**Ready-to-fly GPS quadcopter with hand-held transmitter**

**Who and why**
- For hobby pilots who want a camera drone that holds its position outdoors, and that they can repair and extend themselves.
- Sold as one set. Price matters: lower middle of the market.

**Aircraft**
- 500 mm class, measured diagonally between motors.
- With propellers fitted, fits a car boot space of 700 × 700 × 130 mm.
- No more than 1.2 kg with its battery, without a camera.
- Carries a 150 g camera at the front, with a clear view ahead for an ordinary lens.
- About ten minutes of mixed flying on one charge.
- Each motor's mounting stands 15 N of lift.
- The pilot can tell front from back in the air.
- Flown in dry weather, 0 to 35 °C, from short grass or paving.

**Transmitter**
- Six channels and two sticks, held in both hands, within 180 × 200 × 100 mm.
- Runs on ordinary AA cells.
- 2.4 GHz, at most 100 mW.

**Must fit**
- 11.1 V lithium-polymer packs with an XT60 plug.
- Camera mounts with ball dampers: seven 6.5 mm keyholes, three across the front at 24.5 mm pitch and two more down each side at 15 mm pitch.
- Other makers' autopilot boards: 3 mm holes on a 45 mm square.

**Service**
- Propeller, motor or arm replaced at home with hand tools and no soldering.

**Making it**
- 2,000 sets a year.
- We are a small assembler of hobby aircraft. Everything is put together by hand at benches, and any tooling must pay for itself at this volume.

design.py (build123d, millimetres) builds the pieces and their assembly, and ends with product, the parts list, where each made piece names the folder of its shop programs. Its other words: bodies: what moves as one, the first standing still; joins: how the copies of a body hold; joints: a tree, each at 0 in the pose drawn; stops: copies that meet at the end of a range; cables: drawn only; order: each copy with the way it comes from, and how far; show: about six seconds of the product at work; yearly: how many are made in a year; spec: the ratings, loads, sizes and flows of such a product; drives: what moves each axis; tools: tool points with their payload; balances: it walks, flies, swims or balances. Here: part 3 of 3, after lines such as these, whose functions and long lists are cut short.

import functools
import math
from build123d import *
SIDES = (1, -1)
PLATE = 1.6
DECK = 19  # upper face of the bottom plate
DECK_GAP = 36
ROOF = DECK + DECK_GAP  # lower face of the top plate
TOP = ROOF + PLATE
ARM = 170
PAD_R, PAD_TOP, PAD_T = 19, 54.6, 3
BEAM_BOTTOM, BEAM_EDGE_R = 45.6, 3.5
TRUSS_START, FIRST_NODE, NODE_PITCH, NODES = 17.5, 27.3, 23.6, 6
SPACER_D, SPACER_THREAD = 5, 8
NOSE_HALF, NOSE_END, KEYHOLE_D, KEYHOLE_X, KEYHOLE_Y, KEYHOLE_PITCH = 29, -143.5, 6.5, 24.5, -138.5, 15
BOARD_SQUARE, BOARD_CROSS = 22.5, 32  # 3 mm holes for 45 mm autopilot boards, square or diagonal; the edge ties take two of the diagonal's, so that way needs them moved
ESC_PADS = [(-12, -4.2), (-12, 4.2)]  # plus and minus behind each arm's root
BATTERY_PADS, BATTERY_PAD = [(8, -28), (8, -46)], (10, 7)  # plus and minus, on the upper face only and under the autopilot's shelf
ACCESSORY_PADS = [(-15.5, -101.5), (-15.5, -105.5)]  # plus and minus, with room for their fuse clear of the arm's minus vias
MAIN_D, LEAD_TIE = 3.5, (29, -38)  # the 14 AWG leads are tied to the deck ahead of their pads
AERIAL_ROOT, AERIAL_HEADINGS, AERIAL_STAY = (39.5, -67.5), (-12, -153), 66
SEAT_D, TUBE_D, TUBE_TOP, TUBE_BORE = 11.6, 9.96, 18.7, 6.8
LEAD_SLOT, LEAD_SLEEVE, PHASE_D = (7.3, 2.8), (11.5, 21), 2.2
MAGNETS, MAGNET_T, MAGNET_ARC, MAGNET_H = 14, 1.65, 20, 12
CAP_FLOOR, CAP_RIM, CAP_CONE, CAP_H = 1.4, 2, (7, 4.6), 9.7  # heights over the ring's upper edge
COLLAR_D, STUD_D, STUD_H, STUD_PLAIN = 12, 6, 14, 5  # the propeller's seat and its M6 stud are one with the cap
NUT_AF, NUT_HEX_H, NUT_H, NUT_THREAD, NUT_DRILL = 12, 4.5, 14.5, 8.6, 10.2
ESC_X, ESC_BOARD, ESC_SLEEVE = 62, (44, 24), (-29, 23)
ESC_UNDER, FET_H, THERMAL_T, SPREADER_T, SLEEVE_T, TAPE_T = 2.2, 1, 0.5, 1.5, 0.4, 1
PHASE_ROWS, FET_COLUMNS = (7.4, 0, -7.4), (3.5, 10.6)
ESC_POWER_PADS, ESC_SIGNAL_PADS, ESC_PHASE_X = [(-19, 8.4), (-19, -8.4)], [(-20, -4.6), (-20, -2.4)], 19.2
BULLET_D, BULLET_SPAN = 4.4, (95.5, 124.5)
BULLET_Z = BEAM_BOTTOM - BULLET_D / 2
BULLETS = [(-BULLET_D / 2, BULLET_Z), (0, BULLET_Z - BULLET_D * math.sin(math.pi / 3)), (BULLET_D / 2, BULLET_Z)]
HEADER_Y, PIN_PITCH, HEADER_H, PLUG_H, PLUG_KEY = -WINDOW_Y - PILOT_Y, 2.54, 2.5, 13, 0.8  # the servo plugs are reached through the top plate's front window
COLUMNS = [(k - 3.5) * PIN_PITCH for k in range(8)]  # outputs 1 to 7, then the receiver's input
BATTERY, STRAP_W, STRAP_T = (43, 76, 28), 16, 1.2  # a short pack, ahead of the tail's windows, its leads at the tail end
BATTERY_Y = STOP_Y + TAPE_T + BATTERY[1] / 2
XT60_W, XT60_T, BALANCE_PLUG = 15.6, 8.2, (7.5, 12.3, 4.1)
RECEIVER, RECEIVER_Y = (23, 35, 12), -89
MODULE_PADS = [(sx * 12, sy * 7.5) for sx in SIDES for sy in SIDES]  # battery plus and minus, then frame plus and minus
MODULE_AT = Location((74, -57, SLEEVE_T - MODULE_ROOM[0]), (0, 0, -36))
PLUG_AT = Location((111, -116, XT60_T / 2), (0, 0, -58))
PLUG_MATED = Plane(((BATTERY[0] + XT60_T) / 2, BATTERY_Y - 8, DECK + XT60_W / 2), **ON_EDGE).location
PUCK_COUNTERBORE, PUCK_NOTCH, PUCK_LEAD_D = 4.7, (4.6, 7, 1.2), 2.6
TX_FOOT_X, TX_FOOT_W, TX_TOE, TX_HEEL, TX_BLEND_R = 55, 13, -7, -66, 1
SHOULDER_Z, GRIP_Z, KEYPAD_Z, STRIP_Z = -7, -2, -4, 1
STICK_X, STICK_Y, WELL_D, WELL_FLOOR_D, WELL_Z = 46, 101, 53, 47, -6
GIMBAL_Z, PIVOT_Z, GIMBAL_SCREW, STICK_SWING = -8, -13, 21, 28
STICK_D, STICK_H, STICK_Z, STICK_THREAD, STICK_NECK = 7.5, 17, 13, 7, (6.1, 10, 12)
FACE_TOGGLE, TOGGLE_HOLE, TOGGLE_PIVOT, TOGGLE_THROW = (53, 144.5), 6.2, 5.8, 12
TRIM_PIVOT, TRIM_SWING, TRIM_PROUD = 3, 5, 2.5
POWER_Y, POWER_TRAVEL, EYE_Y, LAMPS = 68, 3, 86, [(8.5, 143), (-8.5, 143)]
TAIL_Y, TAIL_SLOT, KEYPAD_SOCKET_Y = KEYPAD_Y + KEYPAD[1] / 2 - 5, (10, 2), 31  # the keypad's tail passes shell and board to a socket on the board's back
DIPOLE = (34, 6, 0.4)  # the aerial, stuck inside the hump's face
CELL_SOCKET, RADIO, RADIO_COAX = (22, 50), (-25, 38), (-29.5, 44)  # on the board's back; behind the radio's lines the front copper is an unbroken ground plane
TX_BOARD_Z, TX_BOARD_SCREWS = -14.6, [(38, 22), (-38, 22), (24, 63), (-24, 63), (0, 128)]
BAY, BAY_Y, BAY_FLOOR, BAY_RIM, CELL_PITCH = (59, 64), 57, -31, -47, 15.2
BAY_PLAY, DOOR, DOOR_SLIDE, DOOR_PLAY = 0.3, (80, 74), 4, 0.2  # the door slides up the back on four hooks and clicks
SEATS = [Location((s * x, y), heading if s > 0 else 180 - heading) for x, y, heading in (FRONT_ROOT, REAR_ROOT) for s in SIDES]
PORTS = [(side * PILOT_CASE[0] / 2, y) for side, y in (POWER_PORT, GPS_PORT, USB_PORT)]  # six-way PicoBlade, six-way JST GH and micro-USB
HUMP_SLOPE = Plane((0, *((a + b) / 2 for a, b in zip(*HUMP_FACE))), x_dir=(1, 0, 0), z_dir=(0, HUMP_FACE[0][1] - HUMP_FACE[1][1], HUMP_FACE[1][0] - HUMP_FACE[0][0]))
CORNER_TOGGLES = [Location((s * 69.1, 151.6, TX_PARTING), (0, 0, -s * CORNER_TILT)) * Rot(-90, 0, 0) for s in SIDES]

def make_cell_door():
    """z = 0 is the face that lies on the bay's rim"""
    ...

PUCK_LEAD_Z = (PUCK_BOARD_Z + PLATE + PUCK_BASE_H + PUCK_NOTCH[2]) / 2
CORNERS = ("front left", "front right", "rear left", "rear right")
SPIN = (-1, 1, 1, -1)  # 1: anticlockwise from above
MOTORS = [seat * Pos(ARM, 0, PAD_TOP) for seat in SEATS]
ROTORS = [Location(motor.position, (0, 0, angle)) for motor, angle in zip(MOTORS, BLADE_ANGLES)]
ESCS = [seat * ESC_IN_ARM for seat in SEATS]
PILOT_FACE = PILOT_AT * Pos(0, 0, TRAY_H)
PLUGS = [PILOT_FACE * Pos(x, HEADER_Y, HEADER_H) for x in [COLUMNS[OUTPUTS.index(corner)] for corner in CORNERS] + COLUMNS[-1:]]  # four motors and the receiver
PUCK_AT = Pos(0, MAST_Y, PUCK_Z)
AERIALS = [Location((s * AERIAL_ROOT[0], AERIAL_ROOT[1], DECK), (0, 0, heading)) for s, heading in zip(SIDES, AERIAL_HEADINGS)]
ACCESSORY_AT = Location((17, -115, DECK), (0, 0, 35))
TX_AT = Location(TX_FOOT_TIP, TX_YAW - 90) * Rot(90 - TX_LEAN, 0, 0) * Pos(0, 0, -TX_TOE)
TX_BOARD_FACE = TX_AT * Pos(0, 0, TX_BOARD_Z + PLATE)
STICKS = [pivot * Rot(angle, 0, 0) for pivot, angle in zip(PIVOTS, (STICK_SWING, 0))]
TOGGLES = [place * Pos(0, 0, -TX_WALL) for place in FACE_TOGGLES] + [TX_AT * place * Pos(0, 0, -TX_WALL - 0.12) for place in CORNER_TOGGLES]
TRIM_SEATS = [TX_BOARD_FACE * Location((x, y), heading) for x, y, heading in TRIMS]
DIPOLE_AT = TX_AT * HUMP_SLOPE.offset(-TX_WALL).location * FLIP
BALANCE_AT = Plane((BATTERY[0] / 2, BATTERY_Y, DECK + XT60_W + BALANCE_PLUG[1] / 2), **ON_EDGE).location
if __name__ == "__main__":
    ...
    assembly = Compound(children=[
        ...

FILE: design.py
        TX_AT * Pos(0, BAY_Y, BAY_RIM) * make_cell_door(),  # Cell door-1
    ])


def copies(name, count, group=0):
    """The names of count copies of a piece; group picks the first, second, ... such run."""
    return [f"{name}-{group * count + k + 1}" for k in range(count)]


def at(place, *point):
    return [round(v, 2) for v in (place * Pos(*point)).position]


def way(place, *direction):
    return [round(v, 5) for v in (place * Pos(*direction)).position - place.position]


def put(names, source=(0, 0, 1), travel=30):
    return {"put": [names] if isinstance(names, str) else names, "from": list(source), "travel": travel}


def lead(d, colour, points, body="frame"):
    """A cable along a smooth line through points."""
    points = [Vector(*p) for p in points]
    steps = [(b - a).normalized() for a, b in zip(points, points[1:])]
    headings = [(a + b).normalized() for a, b in zip(steps[:1] + steps, steps + steps[-1:])]
    return {"d": d, "finish": colour, "through": [[body, [round(v, 2) for v in p], [round(v, 3) for v in h]] for p, h in zip(points, headings)]}


def thread(male, d, pitch, start, end):
    return {"male": male, "d": d, "pitch": pitch, "from": list(start), "to": list(end)}


def made(folder, material, finish, *threads):
    return {"folder": folder, "material": material, "finish": finish, **({"threads": list(threads)} if threads else {})}


def bought(name, finish=None, material=None, grams=None, **more):
    return {key: value for key, value in dict(bought=name, finish=finish, material=material, grams=grams, **more).items() if value is not None}


UP, DOWN = (0, 0, 1), (0, 0, -1)
TX_OUT, TX_IN = way(TX_AT, *UP), way(TX_AT, *DOWN)
ALUMINIUM, NYLON, BLACK_STEEL = "aluminium 6061-T6", "PA6-GF30", "blackened steel"
ANODISED, ORANGE, GUNMETAL = "#1c1c20 anodised aluminium", "#e0701c anodised aluminium", "#4a5056 anodised aluminium"
BLACK, GREY, SLATE = "#17181c plastic", "#b4b6b4 plastic", "#363a4c plastic"
RED_WIRE, BLACK_WIRE, YELLOW_WIRE, SERVO_WIRE = "#c0281e rubber", "black rubber", "#d8c020 rubber", "#6a2a20 rubber"
BEARING, STATOR = "ball bearing 3.175 x 8 x 4 ZZ", "wound motor stator 2212, 12 teeth, 1000 rpm/V, 11.1 V 150 W"
GIMBAL, SLIDE_SWITCH = "two-axis stick gimbal with 5k potentiometers, centring springs and throttle brake", "slide switch 6 V 0.5 A"
TOGGLE, TRIM = "miniature toggle switch 3 A, M6 bush", "self-centring trim rocker switch 12 V 50 mA"
XT60, FOAM_TAPE, CABLE_TIE = "XT60 plug and socket 60 A", "double-sided foam tape", "cable tie 2.5 x 100"
ARMS = copies("Red arm", 2) + copies("White arm", 2)
HANDED = [("LH", "CW", 1), ("RH", "CCW", 1), ("RH", "CCW", 2), ("LH", "CW", 2)]

# Threads carry no hand here: those of Bell cap LH and Propeller nut LH are cut left-handed
# The top plate and the shelf are bare laminate, with no circuit. Each bullet connector is a mated pair, and ties are trimmed
pieces = {
    "Bottom plate": made("bottom_plate", "FR4", BLACK),
    "Top plate": made("top_plate", "FR4", BLACK),
    "Red arm": made("arm", NYLON, "#b8301f plastic"),
    "White arm": made("arm", NYLON, "#e8e8e2 plastic"),
    "Insert": bought("INSERT M2.5x4"),
    "Top screw": bought("ISO4762 M2.5x6", BLACK_STEEL),
    "Post screw": bought("ISO4762 M2.5x6", BLACK_STEEL),
    "Spacer": made("spacer", ALUMINIUM, ANODISED, thread(False, 3, 0.5, (0, 0, 0), (0, 0, SPACER_THREAD)), thread(False, 3, 0.5, (0, 0, DECK_GAP), (0, 0, DECK_GAP - SPACER_THREAD))),
    "Spacer screw": bought("ISO7380 M3x8", BLACK_STEEL),
    "Tail screw": bought("ISO7380 M3x8", BLACK_STEEL),
    "Bright screw": bought("ISO4762 M3x8", "zinc steel"),
    "Motor base": made("motor_base", ALUMINIUM, ORANGE),
    "Motor screw": bought("ISO4762 M3x6", BLACK_STEEL),
    "Stator": bought(STATOR, "#4a5548 paint", "electrical steel M270-35A", 13),
    "Winding": bought(STATOR, "copper", "copper", 8),
    "Lead sleeve": bought("shrink sleeve 6 mm", BLACK, "PVC", 0.05, flexible=True),
    "Bearing outer ring": bought(BEARING, "steel", "bearing steel 100Cr6", 0.6),
    "Bearing inner ring": bought(BEARING, "steel", "bearing steel 100Cr6", 0.3),
    **{f"Bell cap {hand}": made(f"bell_cap_{hand.lower()}", ALUMINIUM, ORANGE, thread(True, STUD_D, 1, (0, 0, CAP_H + STUD_H), (0, 0, CAP_H + STUD_PLAIN))) for hand in ("RH", "LH")},
    "Flux ring": made("flux_ring", "mild steel S235", BLACK_STEEL),
    "Magnet": bought("arc magnet N42SH 12 x 4.3 x 1.65", "nickel", "neodymium", 0.63),
    "Motor shaft": made("motor_shaft", "stainless steel 420", "stainless steel"),
    "Thrust washer": made("thrust_washer", "brass C360", "brass"),
    "Spring washer": bought("curved spring washer 3.3 x 8 x 0.12, 1.15 high when free", BLACK_STEEL, "spring steel", 0.04, flexible=True),
    "Shaft clip": bought("DIN6799 2.3"),
    "Propeller CCW": made("propeller_ccw", NYLON, "#1e1f24 plastic"),
    "Propeller CW": made("propeller_cw", NYLON, "#1e1f24 plastic"),
    **{f"Propeller nut {hand}": made(f"propeller_nut_{hand.lower()}", ALUMINIUM, finish, thread(False, STUD_D, 1, (0, 0, 0), (0, 0, NUT_THREAD))) for hand, finish in (("RH", "polished aluminium"), ("LH", ANODISED))},
    "Speed controller board": made("esc_board", "FR4", "green plastic"),
    "High side transistor": bought("P-channel MOSFET SiSS27DN 30 V 50 A, 3.3 x 3.3", "black plastic", grams=0.03),
    "Low side transistor": bought("N-channel MOSFET Si7336ADP 30 V 30 A, 5 x 6", "black plastic", grams=0.1),
    "Bulk capacitor": bought("electrolytic capacitor 220 uF 25 V, 6.3 x 11", "dark blue plastic", grams=0.7),
    "Thermal pad": bought("self-adhesive thermal pad 0.5 mm", "grey rubber", "silicone", 0.4),
    "Heat spreader": made("heat_spreader", "aluminium 5052-H32", "aluminium"),
    "Controller sleeve": bought("shrink sleeve 32 mm flat", BLACK, "PVC", 1.7, flexible=True),
    "Controller tape": bought(FOAM_TAPE, "dark grey rubber", "foam", 0.2),
    "Bullet connector": bought("bullet connector pair 3.5 mm 40 A, sleeved", "black rubber", "brass C360", 1.3),
    **{f"{colour} {kind}": bought(CABLE_TIE, finish, "PA6", 0.25, flexible=True) for colour, finish in (("Red", "#b02418 plastic"), ("White", "#dcdccc plastic")) for kind in ("tie", "root tie")},
    "Short tie": bought(CABLE_TIE, BLACK, "PA6", 0.1, flexible=True),
    "Long tie": bought(CABLE_TIE, BLACK, "PA6", 0.15, flexible=True),
    "Damper": bought("hollow damper ball 12 x 6 for 6 mm holes, 30 Shore A, 0.4 N/mm", "#58c0d0 rubber", "silicone", 0.5),
    "Autopilot shelf": made("shelf", "FR4", BLACK),
    "Autopilot pad": bought(FOAM_TAPE, "dark grey rubber", "foam", 0.5),

    "Autopilot tray": made("pilot_tray", "ABS", BLACK),
    "Autopilot board": made("pilot_board", "FR4", "#5a2c82 plastic"),
    "Autopilot lid": made("pilot_lid", "ABS", BLACK),
    "Case screw": bought("TAPPING 2.2x13", BLACK_STEEL),
    "Pin header": bought("pin header 3 x 8, 2.54 mm", "black plastic", "PBT-GF30", 1.6),
    "Servo plug": bought("keyed three-way servo plug", "black plastic", "PA6", 0.4),
    "Receiver tape": bought(FOAM_TAPE, "dark grey rubber", "foam", 0.2),
    "Receiver": bought("2.4 GHz radio receiver with PPM output, 5 V 40 mA", BLACK, "ABS", 8),
    "Aerial stay": bought("push-mount aerial stay with shrink sleeve", BLACK, "PA6", 0.8),
    "Accessory plug": bought("JST RCY plug 3 A", "#c0281e plastic", "PA6", 0.5),
    "Battery stop": made("battery_stop", "aluminium 6063-T6", ANODISED),
    "Stop screw": bought("ISO7380 M3x8", BLACK_STEEL),
    "Stop nut": bought("ISO4032 M3", BLACK_STEEL),
    "Stop pad": bought("self-adhesive non-slip pad", "light grey rubber", "foam", 0.2),
    "Battery pad": bought("self-adhesive non-slip pad", "light grey rubber", "foam", 1),
    "Battery": bought("lithium-polymer battery 3S 11.1 V 2600 mAh 25C", "#2a2c32 plastic", grams=200),
    "Balance plug": bought("JST XH four-way plug on the battery's balance lead", "white plastic", "PA6", 0.5),
    "Battery strap": bought("hook-and-loop strap 16 x 200", "black fabric", "fabric", 3, flexible=True),
    "Power module board": made("module_board", "FR4", "#a83040 plastic"),
    "Power module sleeve": bought("shrink sleeve 32 mm flat", "clear", "PVC", 1, flexible=True),
    "Module strap": bought("hook-and-loop strap 10 x 100", "black fabric", "fabric", 1, flexible=True),
    "Lead tie": bought(CABLE_TIE, BLACK, "PA6", 0.1, flexible=True),
    "Battery plug": bought(XT60, "#d8a018 plastic", "PA6", 3.5),
    "Battery socket": bought(XT60, "#d8a018 plastic", "PA6", 3.5),
    "Mast socket": made("mast_socket", ALUMINIUM, ANODISED),
    "Mast": made("mast", ALUMINIUM, ANODISED),
    "Mast grub screw": bought("ISO4026 M3x3", BLACK_STEEL),
    "Mast screw": bought("ISO4762 M3x5", BLACK_STEEL),
    "Puck pad": bought(FOAM_TAPE, "dark grey rubber", "foam", 0.1),
    "Puck base": made("puck_base", "ABS", "#8c2024 plastic"),
    "Puck board": made("puck_board", "FR4", "green plastic"),
    "Patch aerial": bought("self-adhesive ceramic patch antenna 1575 MHz, 25 x 25 x 4, with a 0.9 mm feed pin", "#c8b090 plastic", "ceramic", 9),
    "Puck grommet": bought("moulded strain relief of the puck's lead", "black rubber", "rubber", 0.2),
    "Puck lid": made("puck_lid", "ABS", BLACK),
    "Puck screw": bought("TAPPING 2.2x8", BLACK_STEEL),
    "Transmitter front": made("tx_front", "ABS", GREY),
    "Transmitter back": made("tx_rear", "ABS", GREY),
    "Shell screw": bought("TAPPING 2.9x9.5"),
    "Handle": made("handle", "steel C45", "chrome"),
    "Handle screw": bought("ISO4762 M2.5x6"),
    "Gimbal housing": bought(GIMBAL, BLACK, "ABS", 16),
    "Gimbal drum": bought(GIMBAL, "#24252a plastic", "acetal (POM)", 5),
    "Gimbal stem": bought(GIMBAL, BLACK_STEEL, "steel C45", 3, threads=[thread(True, 3, 0.5, (0, 0, STICK_Z + STICK_THREAD - 1), (0, 0, STICK_Z))]),
    "Stick end": made("stick_end", ALUMINIUM, GUNMETAL),
    "Gimbal screw": bought("TAPPING 2.2x6.5"),
    "Transmitter board": made("tx_board", "FR4", "green plastic"),
    "Board screw": bought("TAPPING 2.2x6.5"),
    "Trim switch": bought(TRIM, BLACK, "ABS", 0.6),
    "Trim lever": bought(TRIM, GREY, "ABS", 0.2),
    "Power switch": bought(SLIDE_SWITCH, "zinc steel", grams=1),
    "Power switch stem": bought(SLIDE_SWITCH, "black plastic", "acetal (POM)", 0.2),
    "Power slider": made("power_slider", "ABS", GREY),
    "Toggle": bought(TOGGLE, "chrome", grams=3.4, threads=[thread(True, 6, 0.75, (0, 0, 7), (0, 0, 0))]),
    "Toggle lever": bought(TOGGLE, "chrome", "brass C360", 0.6),
    "Toggle washer": bought("panel washer 6.1 x 10.5 x 0.5", "chrome", "brass C260", 0.25),
    "Toggle nut": bought("panel nut M6 x 0.75", "chrome", "brass C360", 0.4, threads=[thread(False, 6, 0.75, (0, 0, 0), (0, 0, 1.6))]),
    "Keypad": bought("self-adhesive membrane keypad, six keys, with a six-way tail at 1 mm pitch", SLATE, "PET", 3),
    "Monitor plate": made("monitor_plate", "PET", SLATE),
    "Light pipe": bought("ribbed press-in light pipe for a 2.4 mm hole, 12.7 long, with a frosted 2.8 mm head", "clear", "PC", 0.06),
    "Shoulder plate": made("shoulder_plate", "PET", SLATE),
    "Aerial plate": made("aerial_plate", "PET", SLATE),
    "Transmitter aerial": bought("self-adhesive 2.4 GHz dipole antenna 34 x 6, with 150 mm of coax to a U.FL plug", "black plastic", "FR4", 0.8),
    "Cell holder": bought("holder for four AA cells, with springs and 120 mm leads to a JST PH plug", "black plastic", "ABS", 12),
    "Cell": bought("CELL AA"),
    "Cell door": made("cell_door", "ABS", GREY),
}

bodies, joins, joints, drives, cables, arm_steps, propeller_steps = {"frame": []}, [], [], [], [], [], []
for k, (corner, seat, rotor, esc) in enumerate(zip(CORNERS, SEATS, ROTORS, ESCS)):
    one = lambda name: f"{name}-{k + 1}"
    hand, sense, number = HANDED[k]
    cap_name, propeller_name, nut_name = f"Bell cap {hand}-{number}", f"Propeller {sense}-{number}", f"Propeller nut {hand}-{number}"
    magnets, washers, outers, inners = copies("Magnet", MAGNETS, k), copies("Thrust washer", 2, k), copies("Bearing outer ring", 2, k), copies("Bearing inner ring", 2, k)
    inserts, bullets, shade = copies("Insert", 6, k), copies("Bullet connector", 3, k), "Red" if k < 2 else "White"
    ties = copies(f"{shade} root tie", 1, k % 2) + copies(f"{shade} tie", 2, k % 2)
    fets = copies("High side transistor", 3, k) + copies("Low side transistor", 3, k)
    name = f"{corner} rotor"
    bodies[name] = [cap_name, one("Flux ring"), one("Motor shaft"), one("Spring washer"), one("Shaft clip"), propeller_name, nut_name, *magnets, *washers, *inners]
    joints.append({"name": name, "type": "hinge", "on": "frame", "moves": name, "at": at(rotor, 0, 0, TUBE_TOP / 2), "axis": UP})
    drives.append({"joint": name, "by": [one("Stator"), one("Flux ring")], "rated": 0.11, "peak": 0.135, "speed": 43800, "brake": False})
    # Motor, grub and frame screws go in with threadlocker, and the knurled inserts are melted in
    joins += [[insert_name, ARMS[k], "press"] for insert_name in inserts] + [[outer, one("Motor base"), "press"] for outer in outers]
    joins += [[one(part), one("Motor base"), "glue"] for part in ("Stator", "Lead sleeve")] + [[one("Motor shaft"), cap_name, "press"], [one("Flux ring"), cap_name, "glue"]]
    joins += [[magnet_name, one("Flux ring"), "glue"] for magnet_name in magnets] + [[one("Shaft clip"), one("Motor shaft"), "snap"]]
    joins += [[part, one("Speed controller board"), "solder"] for part in fets + [one("Bulk capacitor")]]
    joins += [[one("Thermal pad"), part, "glue"] for part in (fets[1], one("Heat spreader"))] + [[one("Controller sleeve"), one("Heat spreader"), "glue"]]  # shrunk on
    joins += [[one("Controller tape"), part, "glue"] for part in (ARMS[k], one("Controller sleeve"))]
    joins += [[tie_name, ARMS[k], "tie"] for tie_name in ties] + [[ties[1], bullet_name, "tie"] for bullet_name in bullets]
    # Each bell and each propeller is balanced before it is fitted
    arm_steps += [
        {"group": f"{corner} bell", "steps": [{"put": [cap_name]}, put(one("Motor shaft"), DOWN, 40), put(one("Flux ring"), DOWN), put(magnets, DOWN), put(one("Spring washer"), DOWN, 40), put(washers[1], DOWN, 40)]},
        {"group": f"{corner} motor", "steps": [
            {"put": [one("Motor base")]}, put([outers[0], inners[0]], DOWN), put([outers[1], inners[1]]), put([one("Stator"), one("Winding")]), put(one("Lead sleeve"), DOWN),
            put(f"@{corner} bell", UP, 40), put(washers[0], DOWN), put(one("Shaft clip"), way(rotor, -1, 0, 0), 20)]},
        {"group": f"{corner} controller", "steps": [
            {"put": [one("Speed controller board")]}, put(fets + [one("Bulk capacitor")], DOWN), put(one("Thermal pad"), DOWN), put(one("Heat spreader"), DOWN), put(one("Controller sleeve"), way(seat, -1, 0, 0), 60)]},
        {"group": f"{corner} arm", "steps": [
            {"put": [ARMS[k]]}, put(inserts[:4]), put(inserts[4:], DOWN), put(f"@{corner} motor"), put(copies("Motor screw", 4, k), DOWN, 60),
            put(one("Controller tape"), DOWN, 50), put(f"@{corner} controller", DOWN, 50), *[put(bullets[n], DOWN, 50) for n in (0, 2, 1)], {"put": ties, "in_place": "tied"}]},
        put(f"@{corner} arm", UP, 40), put(copies("Post screw", 2, k), DOWN, 15)]
    propeller_steps += [put(propeller_name), put(nut_name)]
    on = lambda points: [at(seat, *p) for p in points]
    for colour, row, (y, z), drop in zip((YELLOW_WIRE, BLACK_WIRE, RED_WIRE), (-1, 0, 1), BULLETS, (-4.6, 2.6, 5.2)):
        sleeved = [(ARM - r, PHASE_D * row, PAD_TOP + LEAD_SLOT[1] / 2) for r in (LEAD_SLEEVE[0], sum(LEAD_SLEEVE) / 2, LEAD_SLEEVE[1])]
        cables.append(lead(PHASE_D, colour, on([(ARM - 8, PHASE_D * row, PAD_TOP + 4.2), *sleeved, (ARM - 25.5, (3 * PHASE_D * row + drop) / 4, TOP + 1.3), (139, 0.8 * drop, TOP + 0.8),
                                                (134.5, drop, TOP - 6), (130.5, (drop + y) / 2, z + 2.2), (BULLET_SPAN[1] + 1, y, z + 0.1), (BULLET_SPAN[1], y, z)])))
        cables.append(lead(PHASE_D, BLACK_WIRE, [at(esc, ESC_PHASE_X, PHASE_ROWS[row + 1], PLATE + 1.1), at(esc, ESC_SLEEVE[1] + 1, PHASE_ROWS[row + 1], PLATE + 1.1), at(seat, BULLET_SPAN[0], y, z)]))
    for colour, (x, y), pad in zip((RED_WIRE, BLACK_WIRE), ESC_POWER_PADS, ESC_PADS):
        side = math.copysign(1, pad[1])
        cables.append(lead(3, colour, [at(esc, x, y, PLATE + 1.5), at(esc, ESC_SLEEVE[0] + 2, y * 0.88, PLATE + 0.3)] + on([(FIRST_NODE, side * 4.4, BEAM_BOTTOM - 2.9), (13, side * 2.8, 38.5), (-2, side * 3.8, 26), (*pad, DECK + 1.5)])))

mirrored = lambda s, points: [(s * x, y, z) for x, y, z in points]
over_plug = lambda plug, side: [at(plug, 0, side * y, PLUG_H + z) for y, z in ((11, -1), (7.4, 2.2), (3.7, 3.7), (1.1, 2.6), (0, 0))]  # a lead turns over inside the top plate's window
REAR_TIES = [(40, 36, 44), (34, 14, ROOF - 3), (33, 5, ROOF - 1.6), (32.5, -3, ROOF - 1.6), (28, -17, ROOF - 1.6), (26.5, -BOARD_SQUARE - 1, ROOF - 1.7)]
SIGNAL_WAYS = [[(16, -79, 44), (7, -69, 46), (-1, -62, 47)], [(-16, -79, 44), (-9.5, -70, 45.5)], REAR_TIES + [(21, -28, 50), (8, -27, 45.5), (-3, -28, 46)], mirrored(-1, REAR_TIES) + [(-21, -29.5, 51), (-7, -30, 49.5)]]
for k, (seat, esc, plug_at, between) in enumerate(zip(SEATS, ESCS, PLUGS, SIGNAL_WAYS)):
    start = [at(esc, *ESC_SIGNAL_PADS[0], -0.7), at(esc, ESC_SLEEVE[0] + 4, -6.4, -1.4), at(esc, ESC_SLEEVE[0] - 0.5, -5.2, -1.8), at(seat, FIRST_NODE, 1, BULLET_Z + 0.6), at(seat, 0, 0, 42)]
    cables.append(lead(1.2, SERVO_WIRE, start + between + over_plug(plug_at, -1 if k < 2 else 1)))
PACK_END, ON_DECK = BATTERY_Y + BATTERY[1] / 2, DECK + MAIN_D / 2
PACK_LOOPS = [[(18.3, 0, 44), (18.8, 8, 43), (22, 13.5, 37), (25, 8, 31.4)], [(14.3, 0, 44), (14.8, 11, 43), (19.5, 20, 34), (24.6, 11, 24.4)]]
for colour, s, pad, loop in zip((RED_WIRE, BLACK_WIRE), SIDES, BATTERY_PADS, PACK_LOOPS):
    on_module = lambda x: at(MODULE_AT, x, s * MODULE_PADS[0][1], PLATE + MAIN_D / 2)
    tied = [(LEAD_TIE[0] + x, LEAD_TIE[1] + s * MAIN_D / 2, ON_DECK) for x in (9, 3, -3)]
    cables += [
        lead(MAIN_D, colour, [(x, PACK_END + y, z) for x, y, z in loop] + [at(PLUG_MATED, x, s * 3.6, 0) for x in (40, 17)]),
        lead(MAIN_D, colour, [at(PLUG_AT, -8, s * 3.6, 0), at(PLUG_AT, -28, s * 2.2 + 1, 1), on_module(22), on_module(MODULE_PADS[0][0])]),
        lead(MAIN_D, colour, [on_module(-MODULE_PADS[0][0]), on_module(-19), *tied, (pad[0] + 6, pad[1] - s * 2, ON_DECK), (*pad, ON_DECK)]),
        lead(1.4, colour, [(*ACCESSORY_PADS[s < 0], DECK + 0.7), (-16.5 + 0.8 * s, -110, DECK + 4), (-20 - 0.7 * s, -122, DECK + 5), (-12, -130 - 0.7 * s, DECK + 4), at(ACCESSORY_AT, -14, -1.2 * s, 1.8), at(ACCESSORY_AT, -6.5, -1.2 * s, 1.8)])]
RECEIVER_END = RECEIVER_Y + RECEIVER[1] / 2
for s, place, whip in zip(SIDES, AERIALS, ([(109, -84, 20), (112, -94, 19), (112, -116, 16)], [(-122, -112, 18), (-153, -133, 15)])):
    in_stay = [at(place, x, 0, 2) for x in (-7, -2.5, AERIAL_STAY / 2, AERIAL_STAY - 1, AERIAL_STAY)]
    cables.append(lead(1, "light grey rubber", [(s * 6, RECEIVER_END, DECK + 5), (s * 10, -62, DECK + 3), (s * 22, -61.5, DECK + 2), *in_stay, *whip]))
cables += [
    lead(1.2, SERVO_WIRE, [(7, RECEIVER_END - 4, DECK + TAPE_T + RECEIVER[2]), (7.5, -73, 38), (COLUMNS[-1], -65, 42.5), *over_plug(PLUGS[4], -1)]),
    lead(1.6, SERVO_WIRE, [at(MODULE_AT, -14, 0, -1.5), at(MODULE_AT, -21, 0.5, -1), (50, -34, 7), (45, -29, 20), (39, -32, 32), *[at(PILOT_FACE, PORTS[0][0] + x, PORTS[0][1], 1.8) for x in (7, -2)]]),
    lead(PUCK_LEAD_D, BLACK_WIRE, [*[at(PUCK_AT, 0, y, PUCK_LEAD_Z) for y in (19, 26, 33)], (-1, 173, 105), (-4, 173, 94), (-12, 163, 76), (-18, 155, 61), (-18.4, 147, ROOF - 2.2),
                                   *[(-22, y, ROOF - 1.6) for y in (138, 130, 96, 88, BATTERY_Y, 16)], (-25, 0, 50), (-32, -8, 45), (-33.5, -15.5, 39.5), *[at(PILOT_FACE, PORTS[1][0] - x, PORTS[1][1], 1.8) for x in (3, -2)]]),
    lead(2, "white rubber", [(BATTERY[0] / 2, PACK_END - 4, DECK + 22), (24.5, PACK_END - 12, DECK + 22), at(BALANCE_AT, 12, 0, 2), at(BALANCE_AT, BALANCE_PLUG[0] / 2, 0, 2)])]
in_tx = lambda d, colour, points: lead(d, colour, [at(TX_AT, *p) for p in points], "transmitter")
for s in SIDES:
    cables += [
        in_tx(1.2, RED_WIRE if s > 0 else BLACK_WIRE, [(0, BAY_Y + s, BAY_FLOOR), (1.3, BAY_Y + s, BAY_FLOOR + 4.6), (7, BAY_Y + 2 + s, -24), (30, 65 + s, -23), (54, 67 + s, -21), (63 + s, 59, -20),
                                                       (54, CELL_SOCKET[1] + 1 - s, -19), (36, CELL_SOCKET[1] - s, TX_BOARD_Z - 2.8), (CELL_SOCKET[0] + 5, CELL_SOCKET[1] - s, TX_BOARD_Z - 2.8)]),  # slack to lay the back shell aside
        in_tx(1.6, SERVO_WIRE, [(s * (STICK_X - 21), STICK_Y + 6, -23), (s * 17, STICK_Y + 6, -24), (s * 11, STICK_Y + 6, TX_BOARD_Z - 4)]),
        in_tx(1.2, SERVO_WIRE, [(s * FACE_TOGGLE[0], FACE_TOGGLE[1] - 4.7, -23), (s * 46, 136, -28), (s * 20, 135, -25), (s * 11, 135, TX_BOARD_Z - 4)]),
        in_tx(1.2, SERVO_WIRE, [at(CORNER_TOGGLES[s < 0], 0, 4.7, -16), (s * 52, 131, -28), (s * 20, 132, -25), (s * 11, 133, TX_BOARD_Z - 4)])]
cables += [in_tx(0.4, "clear", [(0, TAIL_Y, KEYPAD_Z), (0, TAIL_Y, -10), (0, TAIL_Y, TX_BOARD_Z - 3), (0, TAIL_Y - 3, -23), (0, TAIL_Y - 7, -20), (0, KEYPAD_SOCKET_Y + 6, TX_BOARD_Z - 1.4), (0, KEYPAD_SOCKET_Y + 2, TX_BOARD_Z - 1)]),
           lead(1.1, "dark grey rubber", [at(TX_AT, *p) for p in ((*RADIO_COAX, TX_BOARD_Z - 2.6), (RADIO_COAX[0], RADIO_COAX[1] + 7, TX_BOARD_Z - 3.4), (-8, 80, -23), (-4, 140, -23), (-1, 157, -19))]
                + [at(DIPOLE_AT, 0, y, z) for y, z in ((6, 2.4), (0, DIPOLE[2] + 0.5))], "transmitter")]

gimbal = lambda k: [f"Gimbal {part}-{k}" for part in ("housing", "drum", "stem")]
over_lever = lambda k, bush: [way(TOGGLES[k - 1], 0, 0, bush), way(TOGGLES[k - 1] * Rot(TOGGLE_THROW, 0, 0), 0, 0, math.copysign(30, bush))]  # along the bush, then along the leaning lever
tx_steps = [
    {"put": ["Transmitter front-1"]}, put(["Keypad-1", "Monitor plate-1", *copies("Shoulder plate", 2)], TX_OUT), put(copies("Light pipe", 2), TX_OUT),
    put("Aerial plate-1", way(TX_AT, *HUMP_SLOPE.z_dir)), put("Transmitter aerial-1", TX_IN),
    put(gimbal(1), TX_IN, 50), put(gimbal(2), TX_IN, 50), put(copies("Gimbal screw", 8), TX_IN),
    *[put(f"Stick end-{k + 1}", way(stick, *UP)) for k, stick in enumerate(STICKS)],
    *[{"put": [f"Toggle-{k}", f"Toggle lever-{k}"], "path": over_lever(k, -7.2)} for k in (1, 2)], *[put([f"Toggle-{k}", f"Toggle lever-{k}"], TX_IN, 40) for k in (3, 4)],
    *[{"put": [f"Toggle {part}-{k}"], "path": over_lever(k, 5.2)} for k in (1, 2) for part in ("washer", "nut")],
    {"group": "transmitter board", "steps": [{"put": ["Transmitter board-1"]}, *[put([f"Trim switch-{k}", f"Trim lever-{k}"], TX_OUT) for k in range(1, 5)],
                                             put(["Power switch-1", "Power switch stem-1"], TX_OUT)]},
    put("@transmitter board", TX_IN, 40), put(copies("Board screw", 5), TX_IN), put("Power slider-1", TX_OUT),
    {"group": "transmitter back", "steps": [{"put": ["Transmitter back-1"]}, put("Handle-1", TX_IN), put(copies("Handle screw", 2), TX_OUT), put("Cell holder-1", TX_IN)]},
    put("@transmitter back", TX_IN, 40), put(copies("Shell screw", 4), TX_IN, 40),
    *[{"put": [f"Toggle {part}-{k}"], "path": over_lever(k, 5.2)} for k in (3, 4) for part in ("washer", "nut")],
    put(copies("Cell", 4), TX_IN), {"put": ["Cell door-1"], "path": [way(TX_AT, 0, -DOOR_SLIDE, 0), way(TX_AT, 0, 0, -20)]}]
bodies["transmitter"] = [
    "Transmitter front-1", "Transmitter back-1", "Transmitter board-1", "Handle-1", "Keypad-1", "Monitor plate-1", "Aerial plate-1", "Transmitter aerial-1", "Power switch-1", "Cell holder-1", "Cell door-1",
    *[copy for name, count in (("Shoulder plate", 2), ("Gimbal housing", 2), ("Gimbal screw", 8), ("Toggle", 4), ("Toggle washer", 4), ("Toggle nut", 4), ("Trim switch", 4), ("Board screw", 5), ("Handle screw", 2),
                               ("Shell screw", 4), ("Light pipe", 2), ("Cell", 4)) for copy in copies(name, count)]]
bodies["power slider"] = ["Power switch stem-1", "Power slider-1"]
joints += [{"name": "pick up transmitter", "type": "slide", "on": "frame", "moves": "transmitter", "at": at(TX_AT, 0, 0, TX_TOE), "axis": UP, "range": [0, 160], "loose": True},
           {"name": "power", "type": "slide", "on": "transmitter", "moves": "power slider", "at": at(TX_BOARD_FACE, 0, POWER_Y, 3), "axis": way(TX_AT, 0, 1, 0), "range": [0, POWER_TRAVEL],
            "holds_by": ["Power switch-1", "Power switch stem-1"]}]
for k, (stick, along, across) in enumerate(zip(STICKS, ("throttle", "pitch"), ("yaw", "roll"))):
    housing_name, drum_name, stem_name = gimbal(k + 1)
    bodies[f"{along} drum"], bodies[f"{across} stick"] = [drum_name], [stem_name, f"Stick end-{k + 1}"]
    joints += [{"name": along, "type": "hinge", "on": "transmitter", "moves": f"{along} drum", "at": at(stick, 0, 0, 0), "axis": way(stick, -1, 0, 0),
                "range": [-STICK_SWING * k, STICK_SWING * (2 - k)], "holds_by": "hand" if k else [housing_name, drum_name]},
               {"name": across, "type": "hinge", "on": f"{along} drum", "moves": f"{across} stick", "at": at(stick, 0, 0, 0), "axis": way(stick, 0, 1, 0), "range": [-STICK_SWING, STICK_SWING], "holds_by": "hand"}]
# The sticks' centring springs, the throttle's brake and the switches' detents lie inside the bought units. The keypad's six keys have no joints
for k, (toggle_at, trim_at) in enumerate(zip(TOGGLES, TRIM_SEATS), 1):
    bodies[f"toggle {k}"], bodies[f"trim {k}"] = [f"Toggle lever-{k}"], [f"Trim lever-{k}"]
    joints += [{"name": f"toggle {k}", "type": "hinge", "on": "transmitter", "moves": f"toggle {k}", "at": at(toggle_at, 0, 0, TOGGLE_PIVOT), "axis": way(toggle_at, -1, 0, 0),
                "range": [0, 2 * TOGGLE_THROW], "holds_by": [f"Toggle-{k}", f"Toggle lever-{k}"]},
               {"name": f"trim {k}", "type": "hinge", "on": "transmitter", "moves": f"trim {k}", "at": at(trim_at, 0, 0, TRIM_PIVOT), "axis": way(trim_at, 0, 1, 0),
                "range": [-TRIM_SWING, TRIM_SWING], "holds_by": "hand"}]

joins += [[damper_name, plate_name, "snap"] for damper_name in copies("Damper", 4) for plate_name in ("Bottom plate-1", "Autopilot shelf-1")]
# The power module's sleeve is shrunk on, and the battery lies on its pad by the strap's pull alone
joins += [[pad_name, part, "glue"] for pad_name, parts in {
    "Autopilot pad-1": ("Autopilot shelf-1", "Autopilot tray-1"), "Receiver tape-1": ("Bottom plate-1", "Receiver-1"), "Battery pad-1": ("Bottom plate-1",), "Stop pad-1": ("Battery stop-1",),
    "Puck pad-1": ("Mast socket-2", "Puck base-1"),
    "Power module sleeve-1": ("Power module board-1",), "Cell holder-1": ("Transmitter back-1",), "Transmitter front-1": ("Keypad-1", "Monitor plate-1", "Aerial plate-1", "Transmitter aerial-1", *copies("Shoulder plate", 2))}.items() for part in parts]
joins += [[part, board_name, "solder"] for board_name, parts in {
    "Autopilot board-1": ["Pin header-1"], "Puck board-1": ["Patch aerial-1"], "Transmitter board-1": ["Power switch-1", *copies("Trim switch", 4)]}.items() for part in parts]
joins += [[plug_name, "Pin header-1", "press"] for plug_name in copies("Servo plug", 5)]  # held by their spring contacts
joins += [[stay_name, "Bottom plate-1", "snap"] for stay_name in copies("Aerial stay", 2)] + [["Power slider-1", "Power switch stem-1", "press"], ["Cell door-1", "Transmitter back-1", "snap"]]
joins += [[pipe_name, "Transmitter front-1", "press"] for pipe_name in copies("Light pipe", 2)]
joins += [[tie_name, "Top plate-1", "tie"] for tie_name in copies("Short tie", 5) + copies("Long tie", 2)]
joins += [["Battery strap-1", part, "tie"] for part in ("Battery-1", "Battery socket-1", "Balance plug-1")] + [[part, "Bottom plate-1", "tie"] for part in ("Battery strap-1", "Module strap-1", "Lead tie-1")]

order = [
    {"put": ["Bottom plate-1"]}, {"put": ["Lead tie-1"], "in_place": "tied"}, *arm_steps, put(copies("Spacer", 6)), put(copies("Spacer screw", 6), DOWN, 15),
    put("Battery stop-1"), put(copies("Stop screw", 2), DOWN, 15), put(copies("Stop nut", 2)), put("Stop pad-1", (0, 1, 0), 10), put(copies("Damper", 4)), put("Autopilot shelf-1", UP, 40), put("Autopilot pad-1"),
    {"group": "autopilot board", "steps": [{"put": ["Autopilot board-1"]}, put("Pin header-1")]},
    {"group": "autopilot", "steps": [{"put": ["Autopilot tray-1"]}, put("@autopilot board"), put("Autopilot lid-1"), put(copies("Case screw", 4))]},
    put("@autopilot", UP, 40), put("Receiver tape-1", (0, -1, 0), 60), put("Receiver-1", (0, -1, 0), 60), put(copies("Aerial stay", 2), UP, 40), put("Accessory plug-1", (0, -1, 0), 40), put("Battery pad-1", UP, 40),
    {"group": "power module", "steps": [{"put": ["Power module board-1"]}, put("Power module sleeve-1", way(MODULE_AT, 1, 0, 0), 40)]}, put("@power module", UP, 10), put("Battery plug-1", UP, 10),
    {"put": ["Module strap-1"], "in_place": "threaded"},
    {"group": "top deck", "steps": [{"put": ["Top plate-1"]}, put("Mast socket-1"), put(copies("Mast screw", 4), DOWN), put("Mast-1"), put("Mast socket-2"), put(copies("Mast grub screw", 2), (0, 1, 0), 15)]},
    put("@top deck"), put(copies("Top screw", 16) + copies("Tail screw", 4) + copies("Bright screw", 2)), *map(put, copies("Servo plug", 5)), put("Puck pad-1"),
    {"group": "puck board", "steps": [{"put": ["Puck board-1"]}, put("Patch aerial-1")]},
    {"group": "puck", "steps": [{"put": ["Puck base-1"]}, put("@puck board"), put("Puck grommet-1"), put("Puck lid-1"), put(copies("Puck screw", 3), DOWN)]}, put("@puck"),
    {"put": copies("Short tie", 5) + copies("Long tie", 2), "in_place": "tied"}, *propeller_steps,
    # The pack slides in against its stop with its leads trailing; their plugs come out ahead of the tail's spacers and go forward along its side.
    put("Battery-1", (0, 1, 0), 170), *[{"put": [plug_name], "path": [[0, 45, 0], [40, 0, 0]]} for plug_name in ("Battery socket-1", "Balance plug-1")], {"put": ["Battery strap-1"], "in_place": "threaded"},
    {"group": "transmitter", "steps": tx_steps}, put("@transmitter", UP, 160)]


def rotors(*turns):
    """Each rotor's angle after so many turns in its own sense."""
    return {f"{corner} rotor": 360 * spin * count for corner, spin, count in zip(CORNERS, SPIN, turns)}


product = {
    "name": "500 mm GPS quadcopter with transmitter",
    "yearly": 2000,
    "pieces": pieces,
    "bodies": bodies,
    "joins": joins,
    "joints": joints,
    "stops": [{"joint": "power", "at": end, "between": ["Power switch stem-1", "Power switch-1"]} for end in (0, POWER_TRAVEL)],
    "drives": drives,
    "balances": True,
    "tools": [{"on": "Bottom plate-1", "at": [0, KEYHOLE_Y + KEYHOLE_PITCH, DECK], "payload_kg": 0.15}],
    # Rails
    #   11.1 V, 60 A: battery (65 A), XT60 (60 A; pulling it is the hard stop), 14 AWG, power module's shunts, 60 A fuse, the bottom plate's two copper faces.
    #   Hover takes 9 A. Four motors could take 58 A; the autopilot reads the shunts and holds the whole aircraft to 55 A, and after a burst to what the module can carry steadily.
    #   The pack has no protection board: the autopilot reads its voltage, sounds and lands, the speed controllers cut out at 9 V, and it is charged off the aircraft through its balance plug.
    #   Each motor, 14.6 A at most: its own speed controller, on 16 AWG from the pads behind the arm's root; three 18 AWG phases through 3.5 mm bullets.
    #   The controller senses the rotor by the idle phase, and stops a motor that stalls or a bridge that overheats; no brake, no encoder.
    #   11.1 V, 2.6 A: accessory lead to the camera deck, behind a resettable fuse.
    #   5 V, 2 A: the power module's 5.3 V converter, with voltage and current readings, by a six-way lead and a diode to the autopilot; on the bench, USB feeds it instead (0.5 A).
    #   From there to the receiver (PPM lead), the puck (serial and I2C lead, fix lamp), the armed and fix lamps and the buzzer.
    #   3.3 V: regulators on the autopilot (gyro, barometer, log memory) and in the puck (satellite receiver, compass).
    #   Throttle: autopilot outputs 1 front right, 2 rear left, 3 front left and 4 rear right, a servo lead to each speed controller, which stops its motor when the pulses cease.
    #   Transmitter, 6 V, 0.15 A: four AA cells through a plug, a resettable fuse and the slide switch to its board; a lead from each gimbal and toggle, and the keypad's tail;
    #   coax from the 100 mW radio to the aerial in the hump.
    "cables": cables,
    "order": order,
    "show": [
        {"move": {"pick up transmitter": 160}, "seconds": 0.8},
        {"move": {"power": POWER_TRAVEL, "yaw": STICK_SWING}, "seconds": 0.5},
        {"move": {"yaw": 0, "throttle": 14, **rotors(1, 1, 1, 1)}, "seconds": 1, "steady": True},
        {"move": {"throttle": 40, **rotors(5, 5, 5, 5)}, "seconds": 1.5, "steady": True},
        {"move": {"pitch": 20, **rotors(8, 8, 9, 9)}, "seconds": 1.1, "steady": True},
        {"move": {"pitch": 0, "roll": 20, **rotors(12, 11, 13, 12)}, "seconds": 1.1, "steady": True}],
    # The mass is an estimate: about 1,010 g for the aircraft with its battery and wiring, and 410 g for the transmitter.
    # Full throttle is 7,300 rpm and 8.1 N a rotor; each arm is designed for 15 N. The centre of gravity lies 4 mm ahead of the rotors' centre with the camera, and 15 mm behind it without.
    "spec": {"grams": 1420, "volts": 11.1, "watts": 135, "run_hours": 0.17,
             "loads": [{"on": f"Motor base-{k + 1}", "newtons": 15, "way": UP, "at": at(motor, 0, 0, 0)} for k, motor in enumerate(MOTORS)]},
}
